We fly power-line and forest patrols with our own crews, and I want us to build our own aircraft for it: a small unmanned electric aeroplane, fixed wing, with the propeller pushing from the back so the camera has a clear view ahead. We'd make about 200 a year. We run them and pay for every repair, so a crew with a few hex keys has to be able to change whatever wears or breaks often. Aim for €2,500 to build, without the camera.

It carries our 350 g zoom camera: 48 x 56 mm across the back, 67 mm long with its lens, four M3 holes on 32 x 40 mm. From 100 m up, the middle of the picture should fall no more than 700 m ahead. Take-off mass should be 2.5 kg. It cruises at 18 m/s for at least 45 minutes and must still steer at 26 m/s. Our chargers are for 14.4 V packs, and we want 500 W for the climb. We stock motors with four M3 holes on a 25 mm circle, and propellers that clamp on an M6 thread. Taken apart, it goes in a roof box 1.8 m long; assembled, keep it under 1.8 m across and 1 m long.

There's never a runway, so it comes down on its belly in grass, often wet. Allow for a 10 g landing and a 4 g pull-up, and for anything from frost to a 40 °C afternoon. We don't fly in steady rain. And whoever walks up to it must be able to make it dead by hand, without trusting software.

## Design

I start with the loads. At 2.5 kg, a 4 g pull-up is 2.5 x 9.81 x 4 = 98 N, so 50 N a wing, which I put 350 mm out. In a 10 g landing the camera and a 650 g battery push forward with 1.0 x 98 = 98 N. Full tail deflection at 26 m/s (414 Pa) on a panel of 0.033 m2, at a lift coefficient near 0.95, gives 13 N.

The roof box allows 1.8 m. I take a span of 1,600 mm, which leaves 100 mm of padding at each end and lets the wing stay in one piece. With a 157 mm root chord and rounded tips the area is 0.21 m2. At 2.5 kg and 18 m/s that needs a lift coefficient of 0.59, well short of the stall.

**A propeller behind, grass below**

A flying wing would save the tail, but its balance range is narrow, and here a motor at the far end has to be balanced by a camera and a battery. Twin booms would carry a tail behind the propeller, at the price of two more tubes and their joints. I put two panels in a V on top of the pod, ahead of the propeller, 115° apart. They are clear of the grass and need only two servos. The wing also goes on top, so hatch, wing screws, scoops and servo covers are all out of the dirt, and the belly has only a 3 mm drain. Grit would in time wear through its 1.2 mm shell, which is glued in. So a stick-on polyurethane skid, 500 x 30 x 0.5 mm and open round the drain, takes the scraping and is peeled off when worn.

The 14 inch propeller reaches 178 mm from an axis 45.5 mm above the belly, so a blade can strike on landing. One that cleared the ground would have a quarter of the radius and, for the same power, about 0.4 of the thrust. I keep the large one, but how it survives landings is still open.

The battery sits straight behind the camera to balance the motor. Its rounded corner under a strap comes 40.9 mm from the pod's axis, inside shells of about 43 mm there. That sets the pod's girth: 91 mm at the widest.

**Skins, frames and the price**

Glass laminate would be light and stiff. But there are eleven outer skins an aircraft, and at an hour's hand work each that is 2,200 hours a year. The €2,500 aim decides it: vacuum-formed ASA, 1.2 mm on the pod and 0.8 mm on wing and tail, trimmed on a router. Thin ASA buckles easily, so frames inside support it. Flat pod frames and trays are laser-cut birch plywood, 3 mm, with a 6 mm plate under the wing. Shaped pieces are sintered PA12, which at 200 a year needs no moulds.

ASA grows with heat far more than carbon or glass. Over 45 °C the 308 mm glass conduit for the motor leads differs from the shells by about 1.1 mm. So the conduit and the wing's carbon tubes are each bonded at one end only. The pod's seam is backed by nylon strips, which grow much as ASA does.

In the wing a 12 mm carbon tube with a 10.1 mm bore runs from 3 to 493 mm out, and a 6 mm tube carries on to 663 mm. A bent 10 mm bar of 7075 aluminium joins the two sides. At the centre it carries 50 x 350 = 17,500 N mm on a section modulus of 98 mm3, or 178 MPa, against a yield near 480. Where the bar ends, 80 mm out, the tube sees 50 x 270 / 84.5 = 160 MPa. Two M5 screws and two dowels hold the wing to the pod.

**Five things that turn**

The motor drives the propeller directly. At 550 rpm/V it gives 0.0174 N m per amp, so 0.6 N m at 35 A, and 14.4 x 35 = 504 W goes in. I expect about 27 N static thrust. Cruise needs some 72 W at the shaft, about 0.13 N m at 5,500 rpm, against 0.45 rated. Two ball bearings carry its 5 mm shaft, and the rear one takes the thrust. The motor bolts to an aluminium collar, which keeps its heat from bearing straight on nylon.

Each aileron and each tail flap needs roughly 0.05 N m at full throw and 26 m/s. The servos stall at 0.45 N m. The aileron linkage has equal 13.5 mm arms and is rated at 0.15 N m. The tail's 12 mm arm and 15 mm lever raise that to 0.18. All four flaps hang on aramid strips, which have no pins to wear.

**A tail that unplugs**

The tail will hit things, so each panel pulls off. Its 6 mm carbon tube slides 40 mm onto a hardened 4 mm stub in the printed tail block. With 13 N about 148 mm beyond the block, the stub sees 1,920 / 6.28 = 306 MPa, where hardened steel stands well over 1,000. A second pin 24 mm ahead stops the panel from twisting, and one lock screw holds it.

The flap is turned from its root by a square-ended pin, so no horn shows outside. The tail servos sit under the wing, where they can be reached, with carbon pushrods running aft. Levers, pivots and bushes could be built into the tail block, but then a worn bush would mean cutting the pod. I put them on a separate carrier, held by two screws from the top. With the wing, panels and motor off, and those two and the servo-arm screws out, it drops 10 mm and slides out of the open tail with both pushrods.

**Wiring, cooling and the stop**

The pack is 14.4 V, 9.6 Ah. Drive current passes two 30 A blade fuses on the power board, then the speed controller under the wing. Its motor lead lies in the belly conduit, clear of the pushrods, and has slack so that the motor is plugged in outside the tail. Signal leads run mostly above the tray. Two scoops on the wing blow on controller and radio, and two hoods let the air out.

A latching switch behind the wing is wired straight to the power board. At stop it cuts the motor supply and shuts down the servo supply, with no software between.

Only the battery plug cuts everything, and under a closed hatch it would take a hex key to reach. So the hatch has a 40 x 24 mm opening over it, ahead of the wing, under a red stick-on cover that peels off from its rear edge. A ribbon loop on the plug ends 12 mm below the skin. A finger pulls it, and the plug is free after 7.5 mm. Pressed back over the end of the loop, the cover keeps the plug up. Nothing stands outside to snag.

The camera is fixed 15° nose down. A gimbal would cost money and sit where the grass hits. With the pod flying about 5° nose up, it looks 10° below the horizon: 100 / tan 10° = 570 m ahead.

**Building and opening it**

Plywood frames, trays, nylon strips and tail block are bonded into one skeleton, with the conduit and motor lead laid in. The shells close round it, and the pod is painted. The equipment, but for the switch in its own hole, goes in afterwards through the hatch, the wing's opening or the tail, and comes out the same way. The wing is closed round its tubes, leads and aerials; its servos stay under screwed covers.

**Against the brief**

- Span and length: met, 1,600 and 831 mm; the one-piece wing also fits the roof box.
- Motor and propeller fixings: met, four M3 on a 25 mm circle and an M6 stud.
- Mass: missed. The pieces add up to an estimated 2.89 kg. That takes the lift coefficient at cruise to about 0.68 and the stall to some 13.5 m/s. Lighter skins and frames, and a pack only as small as 45 minutes and the drive's 35 A allow, must save 390 g and whatever the changes below add. Strength and balance have to be worked out anew: a smaller pack shifts the balance aft, and the wing has to follow.
- Camera: its 350 g, fixings and size are met; its front corners come 39.2 mm from the dome's centre, inside a liner at 40.3. A lighter one needs ballast in the nose, as the balance is already at about 34% of the mean chord.
- View: 570 m in steady cruise, to be tested.
- Supply: met, 14.4 V. Climb power: 504 W at that voltage, but that takes 0.6 N m, over the motor's rated 0.45. How long the motor, and the nylon under its collar, stand it at 40 °C has to be worked out. Missed on a nearly empty pack, where 12 V x 35 A gives 420 W at most, and less once the motor slows with the voltage. The full 500 W would take 500 / 12 = 42 A there, so larger fuses and a stronger motor with more rpm/V: do you need it that late in a flight?
- Endurance: to be tested. With a lift-to-drag ratio of 10 and 55% drive efficiency, cruise takes about 100 W, and 80% of 138 Wh lasts about 66 minutes.
- Steering at 26 m/s: servo torque is ample by calculation; to be tested in flight.
- 4 g: to be tested. At 2.89 kg the joiner rises to about 206 MPa, which it stands, but the carbon tube, at 185 MPa, and the glued frames need a proof load.
- Take-off without a runway: not shown. A hand throw hardly reaches the 13.5 m/s stall, and the propeller turns behind the hand. A catapult and a hook for it must be designed.
- 10 g landing: to be tested, above all at the camera plate and the glue.
- Frost to 40 °C, and wet grass: to be tested. Water drains through notches to the belly, but the hatch and the wing's opening have no seals, and must get them. The plywood floor, tray and nut plate grow far less than ASA and are glued at both ends, so the stress in those joints has to be calculated. The cover over the battery plug has to hold at 26 m/s, keep the wet out, and still peel off in frost and with gloves on.
- Repair: partly missed. Propeller, motor, servos, tail panels, linkage and the pod's electronics can be changed, and hex keys do for nearly all of it. A bare propeller nut would take a spanner, so it is bonded into a ring with cross holes, where the wing screws' 3 mm key turns it. Hexagon standoffs would take one too, so four long screws hold autopilot and power board, through spacers bonded to the board. The wing servos and their covers have cap screws. The linkages' lock nuts do take spanners, so spare linkages come ready set. The clips on the aileron linkage still take pliers: a pin that a hex key can draw, and that doesn't wear the arm's hole, has to be worked out. The nose window, ailerons, shells and wing skins are glued. The window must be screwed on over a seal, with the room for its screws beside the lens still to be checked; for a broken aileron or wing skin, crews change the whole wing. The tail's stubs are glued into the pod, so the panels must be made to break first.
- Dead by hand: met by the battery plug, not by the switch. The switch stops motor and servos, but relies on a sound transistor and leaves autopilot, radio and camera live; a broken switch lead stops only the motor. Pulling the battery plug isolates everything, and through the hatch's opening that takes neither tools nor software. Only its sprung contacts hold the plug down, so that it doesn't shake loose in flight, yet yields to a gloved finger, is to be tested.
- Cost: not costed. Formed skins, laser-cut plywood, nylon pieces that need no moulds and the fixed camera serve it.

The brake stops the propeller for landing but cannot park it level. A blade clears the ground only within 15° of level, so about five stops in six leave one to strike. Crews carry spares, but it needs a sensor that parks it level, or folding blades on the M6 stud.

The model that follows doesn't yet have the lighter build, a drive for the late climb, the screwed window, linkage pins without clips, the seals, a launching hook, tail panels made to break before their stubs or a propeller that parks or folds. Next:

1. Settle the late climb with you before the motor and pack are fixed; release waits for your answer.
2. Bring the mass down, and work out the window, the linkage pins, the propeller, the launch, the seals, the tail panels' breaking point and the sums left open above; release waits for them all.
3. Cost the changed aircraft and run the tests listed above on it; release waits for both.

design.py (build123d, millimetres) builds the pieces and their assembly, and ends with product, the parts list, where each made piece names the folder of its shop programs. Its other words: bodies: what moves as one, the first standing still; joins: how the copies of a body hold; joints: a tree, each at 0 in the pose drawn; loops: pins that close a linkage; cables: drawn only; order: each copy with the way it comes from, and how far; show: about six seconds of the product at work; yearly: how many are made in a year; spec: the ratings, loads, sizes and flows of such a product; drives: what moves each axis; tools: tool points with their payload; balances: it walks, flies, swims or balances. Part 1 of 4:

FILE: design.py
"""Storm 60: electric fixed-wing UAV with a high wing, a V-tail and a pusher propeller.

x runs aft from the nose, y to the right wing, z up. Heights in the pod count from its axis.
"""
import math
from functools import cache

from build123d import *


# ---------------------------------------------------------------- pod
AXIS_Z = 46.15  # the pod's axis above the ground, with the skid on its belly
NOSE_R = 42.5
POD_ROWS = [(100, 44), (170, 45), (250, 45.5), (330, 45), (400, 44), (450, 42), (500, 38.5), (550, 34.5), (600, 31.5), (670, 28), (737, 25.5)]  # x, radius
POD_END = POD_ROWS[-1][0]
WALL = 1.2
BOND, THIN_BOND = 0.2, 0.15  # glue lines under skins and shells
PLAY = 0.15  # each side of a printed or laser-cut fit
GAP = 0.5  # round the hatch, covers and wing centre
WINDOW_X, WINDOW_R = 13, 30.3  # the camera's clear cap ends here
NOSE_LIP_R = 29.2  # inside the shells' front edge, where the sheet is drawn thinnest
LAP, LINER_T = 12, 0.8  # the longerons and the nose frame's liner lap this far onto each shell
APERTURE_R, LINER_RING_X = 23, 22  # the liner is the window's ledge, and a whole ring up to here
HATCH_X, HATCH_L, HATCH_W, HATCH_R = 145, 178, 72, 8
HATCH_SCREWS = (65, 227.5)  # at unlike distances from its ends, so that the hatch fits one way only
RIM_FRONT, RIM_W, RIM_T, RIM_Z = 50, HATCH_W + 20, 1.4, 18  # the hatch's seat
RIM_OPENING = (155, 0, 155, HATCH_W - 5, 4)  # lays bare the whole battery and all four screws of the autopilot
HATCH_BOSS_D, HATCH_BOSS_H = 9, (5.5, 7)
CUTOFF_HOLE, CUTOFF_COVER, CUTOFF_FILM = (185, 19, 40, 24, 8), (185, 17, 56, 35, 8), 0.3  # the battery's plug is pulled through this opening in the hatch; its stick-on cover
DRAIN_X, DRAIN_D, LIMBER_D = 270, 3, 5  # water runs through a notch in each frame to a hole where the belly is lowest
SKID, SKID_T, SKID_DRAIN_D = (320, 0, 500, 30, 8), 0.5, 9  # stuck on the belly, and renewed when worn
SADDLE_X, SADDLE_L, SADDLE_W, SADDLE_R = 320, 161, 56, 4  # opening under the wing

# ---------------------------------------------------------------- inner frame, all
PLY, NUT_PLY = 3, 6
NOSE_FRAME_X, FRONT_FRAME_X, REAR_FRAME_X, GUIDE_FRAME_X = 70, 236, 401, 470
LONGERON_END, LONGERON_W, LONGERON_WEB, LONGERON_LUG = 627, 4, 1.2, (3, 2)  # a lug on each side of a frame sets its place
FLOOR_Z, FLOOR_W, FLOOR_TABS, NOSE_TAB = -32, 54, (18, 8), (0, 24)  # underside, width, tabs' y and width
TRAY_Z, TRAY_W, TRAY_TABS = -21, 72, (19, 10)
SHELF_Z, SHELF_W, SHELF_TABS, SHELF_FRONT, SHELF_SCREW_X = 7, 36, (0, 20), 388, 394.5  # a drawer: it slides forward and lifts out under the wing
NUT_PLATE_Z, NUT_PLATE_W, NUT_PLATE_TABS = 25, 57, (14, 12)
SEAT_Z = NUT_PLATE_Z + NUT_PLY  # the wing stands on this
WING_SCREWS, WING_SCREW_SEAT, WING_WASHER = (266, 378), 43.5, (15, 5.3, 1)
WING_DOWELS = [(250, -17), (250, 17)]
WING_SOCKET_X, WING_PLUGS = 250, (-4, 4)
# A frame's window is (height of its middle, the two sides, corner radius); a board's is (x, y, the two sides, corner radius).
FRONT_WINDOWS = [(3.5, 40, 35, 5), (-23, 22, 30, 5)]
REAR_WINDOWS = [(0, 68, 28, 8), (13, 40, 16, 4)]
GUIDE_WINDOWS = [(-5.5, 58, 19, 5), (22, 36, 16, 7)]
NUT_PLATE_WINDOW = (321.5, 0, 89, 47, 4)  # all that the tray and the shelf carry comes out through this
TRAY_WINDOWS = [(253, 0, 20, 50, 5), (292, -19.5, 40, 18, 5), (292, 19.5, 40, 18, 5), (372, 0, 8, 22, 3)]  # air to the controller and the radio; way for the servos' plugs
SIDE_WAY, SIDE_SLOT = (28.5, 9), (11, 18, 3)  # in the front frame: the controller's plug passes here
LIGHT_D, DRIVER_D = 22, 7
CONDUIT, CONDUIT_ENDS = (10, 9), (Vector(388, 0, -31), Vector(695, 0, -11.5))  # the motor's leads run in it, apart from the tail's linkage
CONDUIT_SEAT, CONDUIT_EYE_D = (684, 692), 13  # it is bonded in the rear frame only, and slides in this eye of the tail block as the shells grow with the heat
FLOOR_HOLES = (100, 130, 160, 213)
STOP_X, STOP, STOP_TAB = 175.5, (44, 10), (0, 20)  # keeps the battery off the power board
M2_HOLE, M3_HOLE, M5_HOLE = 2.2, 3.4, 5.5
DOWEL_D, DOWEL_L, TEE_NUT_D = 6, 16, 6.5
POST_BOSS_D, CRADLE_T, CRADLE_PEG, POST_TENON = 8, 1.5, 3.1, 6  # the printed posts under the power board and the shelf

# ---------------------------------------------------------------- equipment, all
CAMERA, CAMERA_R, CAMERA_SCREWS, PAYLOAD_KG = (48, 56, 52), 10, (32, 40), 0.35  # body's width, height and length; its four M3; its mass
CAMERA_TILT, CAMERA_BACK = 15, 30.5  # it looks down about the dome's centre, 10 under the horizon at 18 m/s; its back from that centre
CAMERA_SWING, CAMERA_ROOM = (47, 0, -26), 5  # it slides in level and is tipped about this point, for which the nose frame is open this much higher
CAMERA_PLATE, PLATE_HOLE_D, PLATE_EARS, EARS_Y, NOSE_BOSS = (48, 49), 18, (65, 8), -11, (7.5, 7)
PLATE_SCREW_Y, PLATE_SCREW_TILT = 29, 30  # its screws lean up, so that a straight driver reaches them through the hatch
CAMERA_LEAD, LEAD_SLOT = (35, 12), 5  # y, z of its cables at the nose frame
BATTERY, BATTERY_R, BATTERY_X = (78, 64, 58), 11, 122.5  # eight 21700 cells in rows of 3, 2 and 3; it is set up to 14 further aft to trim the balance
PAD, PAD_X, PAD_Z = (44, 26, 4), 79.5, 7  # the foam that the battery stops against, on a wedge of the camera plate
HOOK_TAPE, LOOP_TAPE, TAPE_Y = (85, 10, 0.7), (70, 10, 0.8), 16  # on the floor and under the battery: they keep it from sliding
RIBBON_X, RIBBON_W, RIBBON_T, RIBBON_FOOT = 129, 12, 0.4, 15  # the battery is lifted out by this loop
PULL_LOOP = (7, 20)  # and its plug by this one: width, rise over the plug
BATTERY_Z = FLOOR_Z + PLY + HOOK_TAPE[2] + LOOP_TAPE[2]
STRAPS, STRAP_W, STRAP_T, STRAP_NECK = (112, 146), 16, 1.2, 44
STACK_X, STACK_PITCH = 213, 30.5  # the usual autopilot hole square
LOW_POST, HIGH_POST, SHELF_POST, PCB = 12, 20, SHELF_Z - TRAY_Z - PLY, 1.6
BOARD, BOARD_SHIFT, BOARD_R = (56, 62), -6, 3  # power board, its middle from the stack's, its corners
BOARD_Z = FLOOR_Z + PLY + LOW_POST
PILOT_Z = BOARD_Z + PCB + HIGH_POST
XT60_W, MR60_W, PLUG_T, PLUG_L, PLUG_NOSE, XT60_PITCH, MR60_PITCH = 15.6, 20.5, 8, 15.5, 7.5, 7.2, 6.5  # the power plugs' standard sizes
XT60_X, XT60_Y, JACKS_Y, STOP_JACK = -28, 20, 22, (-10, -24)  # from the stack's middle: the battery's socket on the right, the drive's on the left, both upright; the small sockets
PHASE_X, MOTOR_PLUG_X, JAWS = 296.5, 733, (712, 728, -14, 1.2)  # the phase lead's upright end in the tray; the back of the motor's plug; the jaws that hold it: from, to, top, thickness
POWER_WIRE = 3.5  # silicone wire of 14 AWG, 2.1 mm2, from the battery to the motor
PLUGS, PLUG_X = [(k - 2.5) * 3.6 for k in range(6)], 10  # three-pole plugs on the autopilot
PORTS, PORT = [(6, -15), (-6, -15), (6, 15)], (8, 4.4, 4.2)  # its sockets for the satellite receiver, the camera and the radio
UNITS_X, UNITS_Y, RADIO, ESC = 292, 19.5, (50, 30, 12), (56, 30, 12)  # the radio on the right, the speed controller on the left
TRAY_STRAPS, TRAY_STRAP_W = (281, 312), 10  # they stay in the tray, and close on top, in the wing's opening
RECEIVER_X, RECEIVER = 452, (22, 14, 5)
GPS_X, GPS = 420, (28, 28, 9)
AERIAL_AT, AERIAL = (358, 285), (9, 60, 1)  # one in each wing, on its bottom skin, far from the other, the satellite receiver and the carbon
COAX_AT, COAX_SOCKET, COAX_NOSE, COAX_PLUG = (390, 12), (4.5, 7), (2.4, 3), (3.6, 4, 7)  # MMCX: the socket's body, the plug's nose, its width, height and tail
SWITCH_X, SWITCH_D, SWITCH_L = 455, 12, 17
GRIP = 0.015

# ---------------------------------------------------------------- wing
# An edge is (x at the middle, sweep, fall at the tip, fullness of the tip's ellipse). Land: where each skin is solid at the tip.
WING = dict(half=800, le=(240.5, 0.02, 123, 3.5), te=(397, 0.007, -21, 4.7), thick=0.12, camber=0.02, land={1: 1.8, -1: 4})  # section NACA 2412
WING_Z, DIHEDRAL = 43.5, 0.75
SKIN, EDGE = 0.8, 0.4
WING_ROOT, TONGUE_END = SADDLE_W / 2, 40
SPAR_X, SPAR_Z, SPAR, SPAR_Y = 294, 2.4, (12, 10.1), (3, 493)  # carbon tube
OUTER_SPAR_X, OUTER_SPAR_Z, OUTER_SPAR, OUTER_SPAR_Y = 322, 2.2, (6, 4), (415, 663)  # its inner end clocks the outer frame
JOINER_D, JOINER_HALF, JOINER_R, JOINER_LEAD = 10, 80, 100, 0.5
FRAME_Y, FRAME_T, CAP_T, FLANGE = (TONGUE_END, 418, 788), 0.9, 0.8, 1.3  # the two frames under the skins; their ribs and webs have a flange each way
RIBS, RIB_SHORT, NOSE_STRIP = (130, 240, 355, 492, 575, 658, 735), 18, (3.5, 7.5)  # they end short of the edge; the strip behind the nose seam is solid, then laps on
INNER_WEBS, OUTER_WEBS = [(270, FRAME_T), (SPAR_X, 3), (OUTER_SPAR_X, FRAME_T), (348, FRAME_T)], [(SPAR_X, 3), (OUTER_SPAR_X, 1.5)]  # x and thickness: they keep the skins from buckling
PEG_X, PEG_D, PEG_OUT = 335, 4, 5  # on the wing centre; it clocks the inner frame
LEAD_X, LEAD_HOLE_D, COAX_Z, COAX_HOLE = 310, 9, 2, (10, 5)  # the servo's lead and the aerial's are drawn through, plug and all
DUCTS = [(250, 273, 283), (362, 336, 328)]  # mouth, knee and foot: a scoop blows down on the controller and the radio, and a hood lets the air out aft
DUCT_Y, DUCT_Z, DUCT, DUCT_WALL, DUCT_BEND = 19, 55.2, (10, 9, 1.5), 1, 12  # a pair on each side of the wing centre
CENTRE_WALL, CENTRE_ROOM_X, TONGUE_X, TONGUE_ROOM_X, POST_D = 1.3, 372, 378, 366, (13, 18, 9)  # the wing centre
AILERON_IN, AILERON_OUT = (362, 357, 4.6), (372.5, 733, 1.8)  # the hinge line
AILERON_PROUD, AILERON_END = 3.5, 1  # behind the wing's edge; gap at each end
AILERON_UP, AILERON_DOWN = 20, 12
HINGE_GAP, HINGE_GRIP, HINGE_T, HINGE_LEAD = 1.2, 5, 0.5, 0.3  # aramid strip; the mouth of its slit flares
AILERON_SPAR, RUDDER_SPAR = 6.8, 5.8  # the spars that hold the strips
FLAP_WALL = 0.8
ESCAPES, ESCAPE_Z, ESCAPE_D = (56, 72), -3.1, 4.2  # the powder leaves the aileron through its nose
LINK_V, ARM, HORN_T = 44, 13.5, 2  # the linkage's place along the hinge; arm and horn
HORN_FOOT = (7, 19, -4)  # from, to, depth
SERVO_U, SERVO_Z, WING_SERVO = -48, -2.3, (30, 10, 30)  # output from the hinge; case
SERVO_OUT, SERVO_NECK = 7, 2.5  # output from the case's end; case to arm
LUG, LUG_PITCH, LUG_BACK, LUG_BOSS_D = (41, 10, 2), 36, 9, 6.4  # the servo is screwed down by two flat lugs
COVER_AT, COVER, COVER_R, COVER_T = (-40, 29.5), (43, 56), 3, 1.2
BLISTER, BLISTER_R, BLISTER_T = (-59, 15.8, 9.6), (11, 2), 1  # nose, roof and width inside; open aft, so that the cover lifts off the linkage
COVER_SCREWS = [(COVER_AT[0], COVER_AT[1] + k * 24) for k in (-1, 1)]
BAY_X, BAY_Y, BAY_WALL, BAY_BOSS_D, BAY_TIE = (290, 352), (350, 425), 1.4, 7, (-69, -14.9)  # the servo's bay
CLEVIS_L, CLEVIS_W, LINK_ROD, EYE_D = 17, 6, 30, 2

# ---------------------------------------------------------------- tail
TAIL = dict(half=365, le=(611, 0.19, 82, 2.2), te=(732, 0.17, -19, 5), thick=0.085, camber=0, land={1: 1.5})
TAIL_Z, TAIL_UP = 11, 32.5  # the V's apex above the axis; each panel above the level
TAIL_ROOT, TAIL_TONGUE = 27, 42  # the skins begin; the root rib ends
TAIL_HINGE_X, TAIL_SWEEP, RUDDER_THROW = 694, 11, 20
TAIL_STRIP = (42, 315)  # along the hinge
TAIL_SPAR_END, TAIL_RIBS, TAIL_RIB_T, TAIL_NOSE = 350, (110, 200, 280), 1.5, 4.5  # ribs, and the strip inside the leading edge
TAIL_POCKETS = [((639, 648), 2.4), ((664.5, 684), 2)]  # in the root rib: from and to, half the height
SLOT_U, SLOT_V, SLOT_W = -7.6, (31, 80), 2.4  # the slot beside the hinge
RUDDER_ROOT = [(699, 21.5), (707, 21.5), (739, 36)]  # the slanted root
TAIL_ROD_U, TAIL_ROD, TAIL_ROD_V = -42, (6, 4.05), (15.5, 202)  # carbon tube
TAIL_STUB, TAIL_STUB_V = (4, 60), -4.5  # a hardened pin, bonded in the tail block; the tube slides onto it
TAIL_PIN, TAIL_PIN_U, TAIL_PIN_V, LOCK_V = (4, 40), -66, -6.5, 3  # locating pin and its lock screw
PIN_GROOVE, PIN_CHAMFER, LOCK_OFFSET = (2.2, 2.8), 0.4, 2.75  # the lock screw's shank passes through this groove beside the pin's neck, as a cotter
SOCKET_PLAY, SOCKET_OVER = 0.05, 1  # every seat at the tail's root is drilled to size in a jig; the locating pin's is this much deeper than the pin
DRILL_STOCK = 0.05  # the seats in the tail block and the lever carrier are drawn as sintered, this much under their finished size
PIN_FLOAT = 0.25  # the locating pin's socket is longer along the chord, and takes up the error of the pitch
PRESS = 0.04  # bushes and pivots are this much tight in their reamed seats
DRIVE_D, DRIVE_SQUARE, DRIVE_V, BOSS_D, BOSS_V = 3.95, 3, (8.7, 36), 6.8, (23, 38)
LEVER, LEVER_T, LEVER_V, LEVER_HUB, LEVER_TIP = 15, 6, 6.5, 9, 6
LEVER_SQUARE, LEVER_BORE, LEVER_LEAD = DRIVE_SQUARE + 0.1, 3.3, 4.6  # a countersink leads the drive pin into the square
PIVOT, PIVOT_V, DRIFT_D = (3, 6), 2.5, 2  # a dowel keeps the lever on its axis while the panel is off; it is driven out from behind, through the bush
SET_SCREW, SET_SCREW_V, LEVER_BOSS = (3, 5), 10, (6, 6.5)  # takes up the square's play; its boss's width and height
KEY_HOLE_D = 9.5  # both set screws are seen, turned and renewed through this hole in the top of the pod
BUSH_V, BUSH_D = 13.5, 5.5
BLOCK_X, BLOCK_WALL, BLOCK_WINDOW, WEB_END_U = 620, 1.2, (655, 0, 46, 36, 6), -28  # the tail block
CARRIER, CARRIER_T, CARRIER_DROP = (695.5, 0, 24, 39, 3), 1.4, 10  # the levers' carrier fills this window of the block; it is let down so far, and drawn out of the tail
CARRIER_SCREWS, CARRIER_TABS = (678, 713), ((673.5, 717.5), 9, 18.5)  # from the top of the pod; its tabs' ends, width and underside
SOCKET_D, SOCKET_V = (9.6, 7.6), -10  # round the stub and the locating pin
FORK, FORK_ROOM = 8, 5.5  # the fork round each lever, and the room in it, to each side of the hinge
LOCK_TOP, LOCK_FOOT, LOCK_BOSS_D, LOCK_HEAD_D = 7.3, -4.5, 8, 6.2  # the lock screw's head seats on its insert this far above the pin's axis
LOCK_HOLE_D = 9.5  # upright in the shell, so that it has no feather edge; the screw and its insert pass it
COLLAR_BOSS_D, COLLAR_BOSS_L, COLLAR_SPREAD = 7, 11, 30  # its bosses stand so many degrees off upright, and let the carrier pass
TAIL_SERVO_AT, TAIL_ARM, NUT_BAR = (351, 6.5), 12, (5, 19, 4)
TAIL_SERVO, EAR_PITCH, EAR_T, TAIL_SERVO_MID, ARM_TOP = (22.8, 12.2), 28.4, 2.5, -5.3, 15
SERVO_SLIDE, LEAD_NOTCH = 6, (4, 4.8)  # a tail servo is lowered this far outboard, its lead through a notch, and slid home
BALL_D, BALL_RISE, BALL_TOP, LINK_L, LINK_THREAD = 4.8, 3.5, 2.5, 17, 8  # M2 ball link
PUSHROD, PUSHROD_FREE = (4, 2.1), 4  # carbon tube; bare thread at each end to set the length

# ---------------------------------------------------------------- drive
COLLAR_D, COLLAR_L = 52, 10
COLLAR_FLOOR, COLLAR_BORE, COLLAR_SCREWS, COLLAR_CHAMFERS = 2.5, 48.5, 21, (1, 0.5)
MOTOR_X, MOTOR_D, MOTOR_L, MOTOR_RING = POD_END + COLLAR_L, 36, 48, (19, 22)
MOTOR_SCREWS, AIR_HOLES, AIR_D, SHAFT_D = 12.5, 13, 8, 5  # M3 on the usual 25 mm cross
COLLAR_SLOT, PHASE_HOLES, PHASE_HOLE_D = (34, 10), 12, 8.6  # the motor's leads pass the collar with their plug on; the holes in its flat back
ADAPTER_D, ADAPTER_L, STUD_END = 20, 9, 36
ADAPTER_SCREWS, ADAPTER_SINK, ADAPTER_CHAMFERS, STUD_PLAIN = 6.7, 5, (0.3, 0.7), 16
PILOT_D, PILOT_DEEP = SHAFT_D + 0.02, 5  # centres the adapter on the motor's shaft
NUT_RING = (20, 6, 3.6)  # round the propeller's nut: diameter, height, holes for a 3 mm hex key
PROP_R, PROP_PITCH, HUB_D, HUB_L, PROP_TURN = 178, 203, 20, 10, -8  # 14 x 8 inch
BLADE = [(7, 13, 5), (19, 18, 5), (36, 23.5, 4.4), (57, 28.5, 3.7), (81, 30, 3.1), (106, 26, 2.6), (130, 20, 2), (151, 14.5, 1.5), (167, 10.5, 1.2), (PROP_R - 1, 6.5, 0.9)]  # radius, chord, thickness

# ---------------------------------------------------------------- frames of reference
LOW = (Align.CENTER, Align.CENTER, Align.MIN)
HIGH = (Align.CENTER, Align.CENTER, Align.MAX)
POD = Pos(0, 0, AXIS_Z)
WING_AT = Pos(0, 0, WING_Z) * Rot(DIHEDRAL, 0, 0)
TAIL_AT = Pos(0, 0, TAIL_Z) * Rot(TAIL_UP, 0, 0)
AILERON_LINE = Vector(AILERON_OUT) - Vector(AILERON_IN)
AILERON_ACROSS = AILERON_LINE.cross(Vector(0, 0, 1))
AILERON_HINGE = Plane(AILERON_IN, AILERON_ACROSS, AILERON_ACROSS.cross(AILERON_LINE)).location  # u aft, v along the hinge
TAIL_HINGE = Pos(TAIL_HINGE_X, 0, 0) * Rot(0, 0, -TAIL_SWEEP)
ALONG_V = Rot(-90, 0, 0)  # lays z along the span
ALONG_X = Rot(0, 90, 0) * Rot(0, 0, 90)  # lays z aft, x to the right and y up


def at(place, *point):
    return (place * Pos(*point)).position


def flipped(v):
    return Vector(v.X, -v.Y, v.Z)


def twin(place):
    """The place on the left for a piece that is symmetric in its y, or mirrored in it."""
    p = Plane(place)
    return Plane(flipped(p.origin), flipped(p.x_dir), flipped(p.z_dir)).location


def flat_twin(place, thick=0):
    """The place on the left for a piece that is the same on both its faces."""
    p = Plane(place)
    return Plane(flipped(p.origin + p.z_dir * thick), flipped(p.x_dir), -flipped(p.z_dir)).location


def rod(place, d, start, end):
    return Solid.make_cylinder(d / 2, end - start, Plane(place).offset(start))


def slab(x, y, z, place=Location()):
    return Solid.make_box(x[1] - x[0], y[1] - y[0], z[1] - z[0], Plane((x[0], y[0], z[0]))).moved(place)


def prism(face, low=-60, high=60):
    return Solid.extrude(face.moved(Pos(0, 0, low)), (0, 0, high - low))


def rounded(x, y, length, width, r, place=Location()):
    with BuildSketch() as sketch:
        with Locations((x, y)):
            RectangleRounded(length, width, r)
    return sketch.face().moved(place)


def mirrored(shape, about=Plane.XZ):
    with BuildPart() as other:
        add(shape)
        mirror(about=about, mode=Mode.REPLACE)
    return other.part


# ================================================================ the pod's and the aerofoils' shapes
@cache
def pod_line(inset=0):
    rows = [Vector(x, r - inset) for x, r in [(NOSE_R, NOSE_R), *POD_ROWS]]
    return Edge.make_spline(rows, [Vector(1, 0.02), rows[-1] - rows[-2]])


def pod_radius(x, inset=0):
    line, low, high = pod_line(inset), 0, 1
    for _ in range(24):
        mid = (low + high) / 2
        low, high = (mid, high) if (line @ mid).X < x else (low, mid)
    return (line @ low).Y


@cache
def pod_face(inset=0, over=0):
    line, r = pod_line(inset), NOSE_R - inset
    with BuildSketch() as sketch:
        with BuildLine():
            RadiusArc((inset, 0), line @ 0, r)
            add(line)
            end = line @ 1 + (line % 1) * over
            Polyline(*([line @ 1] if over else []), end, (end.X, 0), (inset, 0))
        make_face()
    return sketch.face()


@cache
def pod_body(inset=0, over=0):
    return Solid.revolve(pod_face(inset, over).rotate(Axis.X, -90), 360, Axis.X)


@cache
def pod_half():
    with BuildPart() as half:
        with BuildSketch():
            add(pod_face())
            add(pod_face(WALL), mode=Mode.SUBTRACT)
            Rectangle(2 * WINDOW_X, 2 * NOSE_R, mode=Mode.SUBTRACT)
            Rectangle(2 * NOSE_R, 2 * NOSE_LIP_R, mode=Mode.SUBTRACT)
        revolve(axis=Axis.X, revolution_arc=180)
    return half.part


STEPS = [1 - math.cos(math.pi * k / 24) for k in range(12)] + [1]


def chord(foil, y):
    return [root + sweep * y + fall * (1 - math.sqrt(1 - (y / (foil["half"] + 1)) ** full)) for root, sweep, fall, full in (foil["le"], foil["te"])]


def height(foil, y, x, side, proud=0):
    """A NACA four-digit section above (side 1) or below (side -1) its chord."""
    le, te = chord(foil, y)
    u = min(max((x - le) / (te + proud - le), 0), 1)
    half = 5 * foil["thick"] * (0.2969 * math.sqrt(u) - 0.126 * u - 0.3516 * u**2 + 0.2843 * u**3 - 0.1036 * u**4)
    arch = foil["camber"] * (1 - ((u - 0.4) / (0.4 if u < 0.4 else 0.6)) ** 2)
    return (te - le) * (half + side * arch) + EDGE * math.sqrt(u)


def curve(points, y):
    return Edge.make_spline([Vector(x, y, z) for x, z in points], parameters=list(range(len(points))))


def contour(foil, y, side, inset=0):
    """One side of the section at y; with inset, the line that far under it, from chord to chord."""
    le, te = chord(foil, y)
    if not inset:
        return curve([(x, side * height(foil, y, x, side)) for x in (le + (te - le) * u for u in STEPS)], y)
    nose = le + inset * math.hypot(1, min(le - chord(foil, y - 1)[0], 2))
    land = next(x for x in (te - k / 20 for k in range(10, 1000)) if height(foil, y, x, side) > inset)
    rise = [height(foil, y, le + (land - le) * u, side) for u in STEPS[:-1]] + [0]
    return curve([(nose + (land - nose) * u, side * max(h - inset, (max(rise) - inset) * math.sqrt(u) * (1 - u) * 1.5)) for u, h in zip(STEPS, rise)], y)


def section(foil, y, inset=0, end=None):
    """The whole section at y, cut square at x = end."""
    sides = [contour(foil, y, side, inset) for side in (1, -1)]
    if end:
        sides = [e.trim(0, e.param_at_point(e.intersect(Plane.YZ.offset(end))[0])) for e in sides]
    return Wire([*sides, Edge.make_line(sides[0] @ 1, sides[1] @ 1)])


def stations(foil, y0, y1, count=20):
    a, b = (math.asin(y / (foil["half"] + 1)) for y in (y0, y1))
    return [(foil["half"] + 1) * math.sin(a + (b - a) * k / count) for k in range(count + 1)]


def surface(foil, y0, side, inset=0):
    wires = []
    for y in stations(foil, y0, foil["half"] - (foil["land"][side] if inset else 0)):
        edge = contour(foil, y, side, inset)
        wires.append(Wire([edge] if inset else [edge, Edge.make_line(edge @ 1, ((edge @ 1).X, y, 0))]))
    return [*Shell.make_loft(wires).faces(), Face(wires[-1].close())]


def capped(faces, y0):
    """Closes lofted faces with a flat on the chord plane and one at the root."""
    edges = [e for f in faces for e in f.edges()]
    level = [e for e in edges if max(abs((e @ t).Z) for t in (0, 0.5, 1)) < 1e-4]
    root = [e for e in edges if max(abs((e @ t).Y - y0) for t in (0, 1)) < 1e-4]
    ends = sorted((p for e in level for p in (e @ 0, e @ 1) if abs(p.Y - y0) < 1e-4), key=lambda p: p.X)
    lands = [Edge.make_line(a, b) for a, b in zip(ends[::2], ends[1::2])]
    return Solid(Shell([*faces, *(Face(Wire.combine(rim + lands)[0]) for rim in (level, root))]))


def half_body(foil, y0, side):
    return capped(surface(foil, y0, side), y0)


def skin_blank(foil, y0, side):
    return capped(surface(foil, y0, side) + surface(foil, y0, side, SKIN), y0)


def strip_body(foil, ys, front, back, inset=0, proud=0):
    """The part of a panel between two lines x(y), inset under its surface."""
    wires = []
    for y in ys:
        xs = [front(y) + (back(y) - front(y)) * k / 5 for k in range(6)]
        top, low = (curve([(x, side * (height(foil, y, x, side, proud) - inset)) for x in xs], y) for side in (1, -1))
        wires.append(Wire([top, Edge.make_line(top @ 1, low @ 1), low, Edge.make_line(low @ 0, top @ 0)]))
    return Solid.make_loft(wires)


def spread(a, b, count):
    return [a + (b - a) * k / count for k in range(count + 1)]


def aileron_x(y):
    return AILERON_IN[0] + (y - AILERON_IN[1]) * AILERON_LINE.X / AILERON_LINE.Y


def rudder_x(y, u=0):
    return TAIL_HINGE_X + y * math.tan(math.radians(TAIL_SWEEP)) + u / math.cos(math.radians(TAIL_SWEEP))


def hinge_cut(place, above, below):
    """What is taken off a flap's nose: the gap, and a bevel each way."""
    u, far = HINGE_GAP / 2, 15
    lean = [u + (far - 1) * math.tan(math.radians(a)) for a in (above, below)]
    points = [(-30, far), (lean[0], far), (u, 1), (u, -1), (lean[1], -far), (-30, -far)]
    return Solid.extrude(Face(Wire.make_polygon([(a, -20, b) for a, b in points])), (0, 420, 0)).moved(place)


def hinge_slit(place, v):
    reach, z, nose = HINGE_GAP / 2 + HINGE_GRIP, HINGE_T / 2 + PLAY, HINGE_GAP / 2
    half = [(nose - HINGE_LEAD, z + 1.5 * HINGE_LEAD), (nose + 2 * HINGE_LEAD, z), (reach, z)]
    half += [(a, -b) for a, b in reversed(half)]
    return Solid.extrude(Face(Wire.make_polygon([(k * a, v[0], k * b) for k in (1, -1) for a, b in half])), (0, v[1] - v[0], 0)).moved(place)


# ================================================================ pod
def hatch_outline(grow=0):
    return rounded(HATCH_X, 0, HATCH_L + 2 * grow, HATCH_W + 2 * grow, HATCH_R + grow)


def saddle_outline(grow=0):
    return rounded(SADDLE_X, 0, SADDLE_L + 2 * grow, SADDLE_W + 2 * grow, SADDLE_R + grow)


def tail_line(u):
    """A line in the right tail panel, parallel to its hinge."""
    return TAIL_AT * TAIL_HINGE * Pos(u, 0, 0) * ALONG_V


def on_top(x):
    """On the pod's back, square to it."""
    return Pos(x, 0, pod_radius(x)) * Rot(0, math.degrees(math.atan2(pod_radius(x - 5) - pod_radius(x + 5), 10)), 0)


LOCK_AT = TAIL_AT * TAIL_HINGE * Pos(TAIL_PIN_U + LOCK_OFFSET, LOCK_V, 0)
KEY_AT = TAIL_AT * TAIL_HINGE * Pos(0, SET_SCREW_V, 0)
SWITCH_PLACE, CARRIER_PLACES = on_top(SWITCH_X), [on_top(x) for x in CARRIER_SCREWS]
LOCK_MOUTH = at(LOCK_AT, 0, 0, LOCK_TOP + 3.5)
TAIL_HOLES = [(tail_line(TAIL_ROD_U), 5, 3), (tail_line(TAIL_PIN_U), 5, 0), (tail_line(0), 5, 10),
              (Pos(LOCK_MOUTH.X, LOCK_MOUTH.Y, 0), LOCK_HOLE_D, 15)]  # line, diameter, start
SHELL_HOLES = [*((p, d, start) for place, d, start in TAIL_HOLES for p in (place, twin(place))), *((place, M3_HOLE, -10) for place in CARRIER_PLACES),
               (SWITCH_PLACE, SWITCH_D + 2 * PLAY, -10), (Pos(KEY_AT.position.X, 0, 0), KEY_HOLE_D, 15)]


def make_lower_shell():
    with BuildPart() as shell:
        add(mirrored(pod_half(), Plane.XY))
        add(rod(Pos(DRAIN_X, 0, -AXIS_Z), DRAIN_D, -10, 10), mode=Mode.SUBTRACT)
    return shell.part


def film(outline, thick, low, high):
    """A sheet stuck on the pod's outside."""
    with BuildPart() as sheet:
        add(pod_body(-THIN_BOND - thick))
        add(prism(outline, low, high), mode=Mode.INTERSECT)
        add(pod_body(-THIN_BOND), mode=Mode.SUBTRACT)
    return sheet.part


def make_belly_skid():
    with BuildPart() as skid:
        add(film(rounded(*SKID), SKID_T, -60, 0))
        add(rod(Pos(DRAIN_X, 0, -AXIS_Z), SKID_DRAIN_D, -10, 10), mode=Mode.SUBTRACT)
    return skid.part


def make_upper_shell():
    with BuildPart() as shell:
        add(pod_half())
        add([prism(hatch_outline()), prism(saddle_outline())], mode=Mode.SUBTRACT)
        add([rod(place, d, start, start + 20) for place, d, start in SHELL_HOLES], mode=Mode.SUBTRACT)
    return shell.part


def make_hatch():
    with BuildPart() as hatch:
        add(pod_half())
        add(prism(hatch_outline(-GAP)), mode=Mode.INTERSECT)
        with BuildSketch():
            with Locations(*[(x, 0) for x in HATCH_SCREWS]):
                Circle(M3_HOLE / 2)
        extrude(amount=2 * AXIS_Z, mode=Mode.SUBTRACT)
        add(prism(rounded(*CUTOFF_HOLE)), mode=Mode.SUBTRACT)
    return hatch.part


def make_plug_cover():
    return film(rounded(*CUTOFF_COVER), CUTOFF_FILM, 0, 60)


HATCH_INSERTS = [Pos(x, 0, pod_radius(x, WALL + BOND) - 0.05) for x in HATCH_SCREWS]


def make_hatch_rim():
    back, rib = FRONT_FRAME_X - PLAY, RIM_OPENING[0] + RIM_OPENING[2] / 2
    under = [pod_radius(x, WALL + BOND) - high for x, high in zip(HATCH_SCREWS, HATCH_BOSS_H)]
    bosses = [rod(Pos(x, 0, 0), HATCH_BOSS_D, z, 60) for x, z in zip(HATCH_SCREWS, under)]
    tongue = rounded(HATCH_SCREWS[1] + HATCH_BOSS_D / 2, 0, 2 * HATCH_BOSS_D, HATCH_BOSS_D, 4)
    with BuildPart() as rim:
        add(pod_body(WALL + BOND))
        add(slab((RIM_FRONT, back), (-RIM_W / 2, RIM_W / 2), (RIM_Z, 60)), mode=Mode.INTERSECT)
        room = pod_body(WALL + BOND + RIM_T) & slab((0, rib - 0.5), (-50, 50), (0, 60))
        add([room.cut(bosses[0], prism(tongue, under[1])), rod(ALONG_X, 2 * under[1] - 1, rib - 5, back + 1)], mode=Mode.SUBTRACT)
        add(prism(rounded(*RIM_OPENING)).cut(prism(tongue, under[1])), mode=Mode.SUBTRACT)
        add([rod(place, 4, -4, 5) for place in HATCH_INSERTS], mode=Mode.SUBTRACT)  # M3 inserts
        add([rod(place, 3.2, -20, 5) for place in HATCH_INSERTS], mode=Mode.SUBTRACT)
    return rim.part


def make_nose_window():
    with BuildPart() as window:
        with BuildSketch():
            with Locations((NOSE_R, 0)):
                Circle(NOSE_R)
                Circle(NOSE_R - WALL, mode=Mode.SUBTRACT)
            Rectangle(WINDOW_X - PLAY, WINDOW_R, align=Align.MIN, mode=Mode.INTERSECT)
        revolve(axis=Axis.X)
    return window.part


# ================================================================ inner frame
def tab_places(tabs):
    return [-tabs[0], tabs[0]] if tabs[0] else [0]


def conduit_z(x):
    front, rear = CONDUIT_ENDS
    return front.Z + (rear.Z - front.Z) * (x - front.X) / (rear.X - front.X)


def frame_disc(x, boards, windows):
    """A cross frame's blank: notched for the longerons and for water, slotted for the boards' tabs."""
    r = min(pod_radius(v, WALL + BOND) for v in (x, x + PLY))
    with BuildSketch() as laps:
        Rectangle(3 * r, 2 * (LAP + PLAY))
        Circle(r - LINER_T - PLAY, mode=Mode.SUBTRACT)
    with BuildSketch() as disc:
        Circle(r)
        add(laps.sketch, mode=Mode.SUBTRACT)
        with Locations((-r, 0), (r, 0)):
            Rectangle(2 * (LONGERON_W + PLAY), LONGERON_WEB + 2 * PLAY, mode=Mode.SUBTRACT)
        with Locations((0, -r)):
            Circle(LIMBER_D / 2, mode=Mode.SUBTRACT)
        for z, thick, tabs in boards:
            with Locations(*[(y, z + thick / 2) for y in tab_places(tabs)]):
                Rectangle(tabs[1] + 2 * PLAY, thick + 2 * PLAY, mode=Mode.SUBTRACT)
        for z, *size in windows:
            with Locations((0, z)):
                RectangleRounded(*size, mode=Mode.SUBTRACT)
        if x > CONDUIT_ENDS[0].X:
            with Locations((0, conduit_z(x + PLY / 2))):
                Circle(CONDUIT[0] / 2 + BOND, mode=Mode.SUBTRACT)
    return disc.sketch


FLOOR, TRAY, SHELF, NUT_PLATE = (FLOOR_Z, PLY, FLOOR_TABS), (TRAY_Z, PLY, TRAY_TABS), (SHELF_Z, PLY, SHELF_TABS), (NUT_PLATE_Z, NUT_PLY, NUT_PLATE_TABS)
CAMERA_AT = Pos(NOSE_R, 0, 0) * Rot(0, -CAMERA_TILT, 0) * Pos(CAMERA_BACK, 0, 0) * ALONG_X
PLATE_SCREWS = [Pos(side * PLATE_SCREW_Y, EARS_Y, -1) * Rot(CAMERA_TILT - PLATE_SCREW_TILT, 0, 0) for side in (-1, 1)]  # on the seats between the plate and the frame


def make_nose_frame():
    """A ring that the camera slides in through, and a liner ahead of it: it backs the shells' seam, doubles the chin and seats the window."""
    seats, ring, back = [CAMERA_AT * place for place in PLATE_SCREWS], Plane(Pos(NOSE_FRAME_X, 0, 0) * ALONG_X), NOSE_FRAME_X + PLY
    r, wide = pod_radius(NOSE_FRAME_X, WALL + BOND), (-NOSE_R, NOSE_R)
    with BuildSketch() as rim_room:  # the hatch's rim passes over it
        with Locations((0, RIM_Z - BOND)):
            Rectangle(RIM_W, NOSE_R, align=(Align.CENTER, Align.MIN))
        Circle(pod_radius(NOSE_FRAME_X, WALL + BOND + RIM_T + THIN_BOND), mode=Mode.SUBTRACT)
    with BuildPart() as frame:
        with BuildSketch():
            add(pod_face(WALL + BOND))
            Rectangle(back, AXIS_Z, align=Align.MIN, mode=Mode.INTERSECT)
            add(pod_face(WALL + BOND + LINER_T) & Rectangle(NOSE_FRAME_X, AXIS_Z, align=Align.MIN, mode=Mode.PRIVATE), mode=Mode.SUBTRACT)
            Rectangle(NOSE_R, APERTURE_R, align=Align.MIN, mode=Mode.SUBTRACT)
        revolve(axis=Axis.X)
        add(slab((LINER_RING_X, NOSE_FRAME_X), wide, (LAP, AXIS_Z)), mode=Mode.SUBTRACT)
        with BuildSketch(ring):
            add(rim_room.sketch)
            with Locations((0, CAMERA_ROOM / 2)):
                RectangleRounded(CAMERA[0] + 2 * GAP, CAMERA[1] + 2 * GAP + CAMERA_ROOM, CAMERA_R + GAP)
            with Locations((0, CAMERA_LEAD[1])):
                SlotCenterToCenter(2 * CAMERA_LEAD[0], LEAD_SLOT)
            with Locations((0, FLOOR_Z + PLY)):
                Rectangle(NOSE_TAB[1] + 2 * PLAY, 2 * PLY + 2 * PLAY)
            with Locations((-r, 0), (r, 0)):
                Rectangle(2 * (LONGERON_W + PLAY), LONGERON_WEB + 2 * PLAY)
            with Locations((0, LINER_T + LIMBER_D / 2 + GAP - r)):
                Circle(LIMBER_D / 2)
        extrude(amount=PLY, mode=Mode.SUBTRACT)
        with Locations(*seats):
            Cylinder(NOSE_BOSS[0] / 2 + PLAY, PLY, align=LOW, mode=Mode.SUBTRACT)
            Cylinder(NOSE_BOSS[0] / 2, NOSE_BOSS[1], align=HIGH)
            CounterBoreHole(3.2 / 2, 4 / 2, 4, NOSE_BOSS[1] + PLY)  # M3 inserts
    return frame.part


def make_camera_plate():
    wedge = slab((NOSE_FRAME_X, PAD_X), (-PAD[0] / 2, PAD[0] / 2), (PAD_Z - PAD[1] / 2, PAD_Z + PAD[1] / 2), CAMERA_AT.inverse())
    with BuildPart() as plate:
        add(wedge)
        split(bisect_by=Plane.XY)
        with BuildSketch():
            RectangleRounded(*CAMERA_PLATE, CAMERA_R)
            with Locations((0, EARS_Y)):
                SlotOverall(*PLATE_EARS)
        extrude(amount=PLY)
        Hole(PLATE_HOLE_D / 2)
        with GridLocations(*CAMERA_SCREWS, 2, 2):
            Hole(M3_HOLE / 2)
        with Locations(*PLATE_SCREWS):
            Cylinder(NOSE_BOSS[0] / 2, PLY, align=LOW)  # slanted ears
        with Locations(*[place * Pos(0, 0, 2 * PLY) for place in PLATE_SCREWS]):
            CounterBoreHole(M3_HOLE / 2, 6.2 / 2, PLY)
    return plate.part


def make_front_frame():
    with BuildPart() as frame:
        with BuildSketch():
            add(frame_disc(FRONT_FRAME_X, [FLOOR, TRAY, NUT_PLATE], FRONT_WINDOWS))
            with Locations(SIDE_WAY, (-SIDE_WAY[0], SIDE_WAY[1])):
                RectangleRounded(*SIDE_SLOT, mode=Mode.SUBTRACT)
        extrude(amount=PLY)
    return frame.part


def make_rear_frame():
    with BuildPart() as frame:
        extrude(frame_disc(REAR_FRAME_X, [TRAY, NUT_PLATE], REAR_WINDOWS), PLY)
    return frame.part


def make_guide_frame():
    with BuildPart() as frame:
        extrude(frame_disc(GUIDE_FRAME_X, [SHELF], GUIDE_WINDOWS), PLY)
    return frame.part


def longeron_strip(lap, web, frames):
    """A strip that laps both shells along their seam, and a web behind it; each from x to x. Nylon grows with the heat as the shells do."""
    inset = WALL + BOND
    with BuildPart() as strip:
        with BuildSketch():
            add(pod_face(inset))
            add(pod_face(inset + LINER_T), mode=Mode.SUBTRACT)
        revolve(axis=Axis.X, revolution_arc=90)
        add(strip.part.rotate(Axis.X, -45), mode=Mode.REPLACE)
        add(slab(lap, (0, AXIS_Z), (-LAP, LAP)), mode=Mode.INTERSECT)
        with BuildSketch():
            add(pod_face(inset + LINER_T / 2))
            add(pod_face(inset + LONGERON_W), mode=Mode.SUBTRACT)
            for x in frames:
                with Locations((x + PLY / 2, pod_radius(x, inset) - LONGERON_W)):
                    with GridLocations(PLY + 2 * PLAY + LONGERON_LUG[0], 0, 2, 1):
                        Rectangle(LONGERON_LUG[0], 2 * LONGERON_LUG[1])
            with Locations((web[0], 0)):
                Rectangle(web[1] - web[0], AXIS_Z, align=Align.MIN, mode=Mode.INTERSECT)
        extrude(amount=LONGERON_WEB / 2, both=True)
    return strip.part


SPLICE_X = REAR_FRAME_X + PLY / 2  # the two lengths meet in the rear frame's notch


def make_longeron():
    return longeron_strip((NOSE_FRAME_X + PLY + PLAY, SPLICE_X - PLAY / 2), (NOSE_FRAME_X + PLAY, SPLICE_X - PLAY / 2), (FRONT_FRAME_X, REAR_FRAME_X))


def make_rear_longeron():
    return longeron_strip((SPLICE_X + PLAY / 2, BLOCK_X - PLAY), (SPLICE_X + PLAY / 2, LONGERON_END), (REAR_FRAME_X, GUIDE_FRAME_X))


def board_blank(front, rear, width, tabs):
    """A board from x = front to rear; tabs is a list of (x of a frame, the tabs that pass through it)."""
    with BuildSketch() as board:
        with Locations(((front + rear) / 2, 0)):
            Rectangle(rear - front, width)
        for x, row in tabs:
            with Locations(*[(x + PLY / 2, y) for y in tab_places(row)]):
                Rectangle(PLY, row[1])
    return board.sketch


STACK = [(STACK_X + a * STACK_PITCH / 2, b * STACK_PITCH / 2) for a in (-1, 1) for b in (-1, 1)]
EARS_X = [TAIL_SERVO_AT[0] + TAIL_SERVO_MID + a * EAR_PITCH / 2 for a in (-1, 1)]
EARS = [(x, b * TAIL_SERVO_AT[1]) for x in EARS_X for b in (-1, 1)]
TAIL_SERVO_BACK = TAIL_SERVO_AT[0] + TAIL_SERVO_MID + TAIL_SERVO[0] / 2  # its lead leaves here


def make_battery_floor():
    with BuildPart() as floor:
        with BuildSketch():
            add(board_blank(NOSE_FRAME_X + PLY, FRONT_FRAME_X, FLOOR_W, [(NOSE_FRAME_X, NOSE_TAB), (FRONT_FRAME_X, FLOOR_TABS)]))
            with Locations(*[(x, side * FLOOR_W / 2) for x in STRAPS for side in (-1, 1)]):
                RectangleRounded(STRAP_W + 2, FLOOR_W - STRAP_NECK, 0.5, mode=Mode.SUBTRACT)
            with Locations(*[(x, 0) for x in FLOOR_HOLES]):
                Circle(LIGHT_D / 2, mode=Mode.SUBTRACT)
            with Locations(*STACK):
                Circle(M3_HOLE / 2, mode=Mode.SUBTRACT)
            with Locations((STOP_X + PLY / 2, 0)):
                Rectangle(PLY + 2 * PLAY, STOP_TAB[1] + 2 * PLAY, mode=Mode.SUBTRACT)
        extrude(amount=PLY)
    return floor.part


def make_board_cradle():
    """Four posts on one foot, pegged and bonded to the floor: none can turn, and all is unscrewed from above."""
    with BuildPart() as cradle:
        with BuildSketch():
            RectangleRounded(STACK_PITCH + POST_BOSS_D + 2, STACK_PITCH + POST_BOSS_D + 2, POST_BOSS_D / 2 + 1)
            Circle(STACK_PITCH / 2, mode=Mode.SUBTRACT)
        extrude(amount=CRADLE_T)
        with GridLocations(STACK_PITCH, STACK_PITCH, 2, 2):
            Cylinder(POST_BOSS_D / 2, LOW_POST, align=LOW)
            Cylinder(CRADLE_PEG / 2, PLY, align=HIGH)
        chamfer(cradle.edges().group_by(Axis.Z)[0], 0.4)
        with Locations((0, 0, LOW_POST)):
            with GridLocations(STACK_PITCH, STACK_PITCH, 2, 2):
                CounterBoreHole(3.2 / 2, 4 / 2, 4, 8)  # M3 inserts
    return cradle.part


def make_shelf_post():
    with BuildPart() as post:
        Box(POST_TENON, POST_TENON, PLY, align=HIGH)
        chamfer(post.edges().group_by(Axis.Z)[0], 0.4)
        Cylinder(POST_BOSS_D / 2 + GAP, SHELF_POST, align=LOW)
        with Locations((0, 0, SHELF_POST)):
            CounterBoreHole(3.2 / 2, 4 / 2, 4, 8)  # M3 insert
    return post.part


def make_battery_stop():
    with BuildPart() as stop:
        with BuildSketch() as outline:
            Rectangle(*STOP, align=(Align.CENTER, Align.MIN))
            fillet(outline.vertices().group_by(Axis.Y)[-1], 4)
            Rectangle(STOP_TAB[1], PLY, align=(Align.CENTER, Align.MAX))
            chamfer(outline.vertices().group_by(Axis.Y)[0], 0.6)
        extrude(amount=PLY)
    return stop.part


def make_battery_pad():
    with BuildPart() as pad:
        with BuildSketch():
            RectangleRounded(PAD[0], PAD[1], 5)
        extrude(amount=PAD[2])
    return pad.part


def make_equipment_tray():
    with BuildPart() as tray:
        with BuildSketch():
            add(board_blank(FRONT_FRAME_X + PLY, REAR_FRAME_X, TRAY_W, [(x, TRAY_TABS) for x in (FRONT_FRAME_X, REAR_FRAME_X)]))
            with Locations(*[(x, side * TRAY_W / 2) for x in TRAY_STRAPS for side in (-1, 1)]):
                Rectangle(TRAY_STRAP_W + 2, TRAY_W - 2 * UNITS_Y - RADIO[1], mode=Mode.SUBTRACT)
            with Locations((PHASE_X, 0)):
                Rectangle(MR60_W + 2 * PLAY, PLUG_T + 2 * PLAY, mode=Mode.SUBTRACT)
            with Locations((TAIL_SERVO_AT[0] + TAIL_SERVO_MID, 0)):
                Rectangle(TAIL_SERVO[0] + 2 * PLAY, TAIL_SERVO[1] + 2 * (TAIL_SERVO_AT[1] + SERVO_SLIDE + PLAY), mode=Mode.SUBTRACT)
            with Locations(*[(TAIL_SERVO_BACK, side * (TAIL_SERVO_AT[1] + SERVO_SLIDE)) for side in (-1, 1)]):
                RectangleRounded(2 * LEAD_NOTCH[0], LEAD_NOTCH[1], 1, mode=Mode.SUBTRACT)
            with Locations(*EARS):
                Circle(M2_HOLE / 2, mode=Mode.SUBTRACT)
            with Locations((SHELF_SCREW_X, 0)):
                Rectangle(POST_TENON + 2 * PLAY, POST_TENON + 2 * PLAY, mode=Mode.SUBTRACT)
            add([rounded(*window) for window in TRAY_WINDOWS], mode=Mode.SUBTRACT)
        extrude(amount=PLY)
    return tray.part


BAR_HOLES = [Pos(0, side * TAIL_SERVO_AT[1], 0) for side in (-1, 1)]


def make_nut_bar():
    """Bonded under the tray, so that the tail servos unscrew from above."""
    with BuildPart() as bar:
        with BuildSketch():
            RectangleRounded(NUT_BAR[0], NUT_BAR[1], 1)
            with Locations(*BAR_HOLES):
                Circle(1, mode=Mode.SUBTRACT)  # M2
        extrude(amount=NUT_BAR[2])
    return bar.part


def make_aerial_shelf():
    with BuildPart() as shelf:
        with BuildSketch() as outline:
            add(board_blank(SHELF_FRONT, GUIDE_FRAME_X, SHELF_W, [(GUIDE_FRAME_X, SHELF_TABS)]))
            chamfer(outline.vertices().group_by(Axis.X)[-1], 1)
            with Locations((SHELF_SCREW_X, 0)):
                Circle(M3_HOLE / 2, mode=Mode.SUBTRACT)
        extrude(amount=PLY)
    return shelf.part


def make_nut_plate():
    with BuildPart() as plate:
        with BuildSketch():
            add(board_blank(FRONT_FRAME_X + PLY, REAR_FRAME_X, NUT_PLATE_W, [(x, NUT_PLATE_TABS) for x in (FRONT_FRAME_X, REAR_FRAME_X)]))
            add(rounded(*NUT_PLATE_WINDOW), mode=Mode.SUBTRACT)
            with Locations((SHELF_SCREW_X, 0)):
                Circle(DRIVER_D / 2, mode=Mode.SUBTRACT)  # the shelf's screw and its driver pass here
            with Locations((WING_SOCKET_X, 0)):
                Rectangle(*[side + 2 * PLAY for side in socket_size(WING_PLUGS)[:2]], mode=Mode.SUBTRACT)
            with Locations(*[(x, 0) for x in WING_SCREWS]):
                Circle(TEE_NUT_D / 2 + PLAY, mode=Mode.SUBTRACT)
            with Locations(*WING_DOWELS):
                Circle(DOWEL_D / 2 + PLAY, mode=Mode.SUBTRACT)
            with Locations(COAX_AT, (COAX_AT[0], -COAX_AT[1])):
                Circle(COAX_SOCKET[0] / 2 + PLAY, mode=Mode.SUBTRACT)
        extrude(amount=NUT_PLY)
    return plate.part

def make_power_board():
    with BuildPart() as board:
        with BuildSketch():
            with Locations((BOARD_SHIFT, 0)):
                RectangleRounded(*BOARD, BOARD_R)
            with GridLocations(STACK_PITCH, STACK_PITCH, 2, 2):
                Circle(3.2 / 2, mode=Mode.SUBTRACT)
            with Locations((XT60_X, -XT60_Y), (XT60_X, XT60_Y)):
                with GridLocations(0, XT60_PITCH, 1, 2):
                    Circle(4.5 / 2, mode=Mode.SUBTRACT)
        extrude(amount=PCB)
    return board.part


# ================================================================ tail block
FIREWALL_X = MOTOR_X - COLLAR_FLOOR
COLLAR_PLACES = [Pos(Vector(0, side * COLLAR_SCREWS).rotate(Axis.Z, turn * COLLAR_SPREAD)) for side in (1, -1) for turn in (-1, 1)]
CONDUIT_WAY = CONDUIT_ENDS[1] - CONDUIT_ENDS[0]
CONDUIT_AT = Plane(CONDUIT_ENDS[0], z_dir=CONDUIT_WAY).location
TAIL_SOCKETS = [(tail_line(TAIL_ROD_U), TAIL_STUB[0] + 2 * SOCKET_PLAY, TAIL_STUB_V),
                (tail_line(TAIL_PIN_U), TAIL_PIN[0] + 2 * SOCKET_PLAY, TAIL_PIN_V - SOCKET_OVER)]  # line, bore, floor
CARRIER_SEATS = [(tail_line(0), BUSH_D - PRESS, BUSH_V - 1), (tail_line(0), PIVOT[0] - PRESS, PIVOT_V)]
CARRIER_INSERTS = [place * Pos(0, 0, -WALL - BOND - BLOCK_WALL - PLAY) for place in CARRIER_PLACES]


def socket(line, bore, floor, longer=0):
    """A blind seat as it is sintered, a little under its drill; `longer` draws it out along the chord."""
    bore -= DRILL_STOCK
    with BuildPart() as seat:
        with BuildSketch(Plane(line).offset(floor)):
            SlotOverall(bore + longer, bore) if longer else Circle(bore / 2)
        extrude(amount=30 - floor)
        with Locations(line * Pos(0, 0, floor) * Rot(180, 0, 0)):
            Cone(bore / 2 - 0.1, 0, 0.3 * bore, align=LOW)  # the drill's point
    return seat.part


def make_tail_block():
    hinge, spigot, (front, back, top, thick) = TAIL_AT * TAIL_HINGE, COLLAR_BORE / 2 - PLAY, JAWS
    sockets = [*(rod(line, d, SOCKET_V, 20) for (line, _, _), d in zip(TAIL_SOCKETS, SOCKET_D)), rod(LOCK_AT, LOCK_BOSS_D, LOCK_FOOT, 20),
               slab((TAIL_PIN_U, WEB_END_U), (-16, 25), (-0.7, 0.7), hinge)]  # web
    with BuildPart() as jaw:  # it grips the motor's plug, which its bevel leads in
        with BuildSketch(Plane.XY.offset(top)):
            y = PLUG_T / 2 - GRIP
            Polygon((front, y), (back - 3, y), (back, y + GAP), (back, y + thick + GAP / 2), (front, y + thick + GAP / 2), align=None)
        extrude(amount=-AXIS_Z)
    right = sockets[0].fuse(*sockets[1:]) & slab((BLOCK_X, POD_END), (0, 40), (0, 40))
    eye = rod(CONDUIT_AT, CONDUIT_EYE_D, *(x - CONDUIT_ENDS[0].X for x in CONDUIT_SEAT))
    eye = eye.fuse(slab((CONDUIT_SEAT[0] + 1, CONDUIT_SEAT[1] - 1), (-3, 3), (-40, conduit_z(CONDUIT_SEAT[0])))).cut(rod(CONDUIT_AT, CONDUIT[0] + 2 * BOND, 0, POD_END))
    holes = [socket(*TAIL_SOCKETS[0]), socket(*TAIL_SOCKETS[1], 2 * PIN_FLOAT),
             rod(LOCK_AT, 3.2, LOCK_FOOT - 1, 20), rod(LOCK_AT, 4, LOCK_TOP - 4, 20), rod(LOCK_AT, LOCK_HEAD_D, LOCK_TOP, 20)]
    with BuildPart() as block:
        add(pod_body(WALL + BOND))
        add(slab((BLOCK_X, POD_END + 1), (-40, 40), (-40, 40)), mode=Mode.INTERSECT)
        add(rod(ALONG_X, 2 * spigot, POD_END, FIREWALL_X))
        bosses = [rod(ALONG_X * p, COLLAR_BOSS_D, FIREWALL_X - COLLAR_BOSS_L, FIREWALL_X) for p in COLLAR_PLACES]
        add(pod_body(WALL + BOND + BLOCK_WALL, 12).cut(*right.solids(), *mirrored(right).solids(), *bosses, eye, jaw.part, mirrored(jaw.part)), mode=Mode.SUBTRACT)
        add([prism(rounded(*BLOCK_WINDOW), -60, -8), prism(rounded(*CARRIER), 8)], mode=Mode.SUBTRACT)
        add(slab((BLOCK_X - 1, LONGERON_END + PLAY), (-40, 40), (-LONGERON_WEB / 2 - PLAY, LONGERON_WEB / 2 + PLAY)), mode=Mode.SUBTRACT)
        add(holes, mode=Mode.SUBTRACT)
        add([mirrored(h) for h in holes], mode=Mode.SUBTRACT)
        add([rod(place, M3_HOLE, -5, 0) for place in CARRIER_PLACES], mode=Mode.SUBTRACT)
        add([rod(ALONG_X * p, 3.5, FIREWALL_X - 5, FIREWALL_X) for p in COLLAR_PLACES], mode=Mode.SUBTRACT)  # M2.5 inserts
        add([rod(ALONG_X * p, 2.7, FIREWALL_X - COLLAR_BOSS_L - 1, FIREWALL_X) for p in COLLAR_PLACES], mode=Mode.SUBTRACT)
    return block.part


def make_lever_carrier():
    """Holds all that wears at the tail: bushes, pivots, levers and ball links. It comes out with its pushrods when the motor is off."""
    hinge, (x, _, length, width, r), (ends, wide, under) = TAIL_AT * TAIL_HINGE, CARRIER, CARRIER_TABS
    fork = slab((-FORK, FORK), (-6, 25), (-2, 20), hinge).fuse(slab((-FORK, FORK), (-6, LEVER_V - GAP), (-3, 0), hinge), slab((-FORK, FORK), (BUSH_V, 25), (-FORK_ROOM, 0), hinge))
    right = fork & slab((BLOCK_X, POD_END), (0, 40), (0, 40))
    holes = [slab((-FORK_ROOM, FORK_ROOM), (LEVER_V - GAP, BUSH_V), (-20, 20), hinge), *(socket(*seat) for seat in CARRIER_SEATS), rod(tail_line(0), DRIFT_D, -10, LEVER_V)]
    with BuildPart() as carrier:
        add(pod_body(WALL + BOND))
        add(prism(rounded(x, 0, length - 2 * PLAY, width - 2 * PLAY, r), 0), mode=Mode.INTERSECT)
        add(pod_body(WALL + BOND + CARRIER_T).cut(*right.solids(), *mirrored(right).solids()), mode=Mode.SUBTRACT)
        add(pod_body(WALL + BOND + BLOCK_WALL) & slab(ends, (-wide / 2, wide / 2), (under, 40)))
        add(holes, mode=Mode.SUBTRACT)
        add([mirrored(h) for h in holes], mode=Mode.SUBTRACT)
        add([rod(place, 4, -4, 1) for place in CARRIER_INSERTS], mode=Mode.SUBTRACT)  # M3 inserts
        add([rod(place, 3.2, -8, 1) for place in CARRIER_INSERTS], mode=Mode.SUBTRACT)
    return carrier.part


SET_SCREW_AT = Pos(0, 0, SET_SCREW_V - LEVER_V) * Rot(0, -90, 0)  # it looks up at the key's hole while the flap is at rest
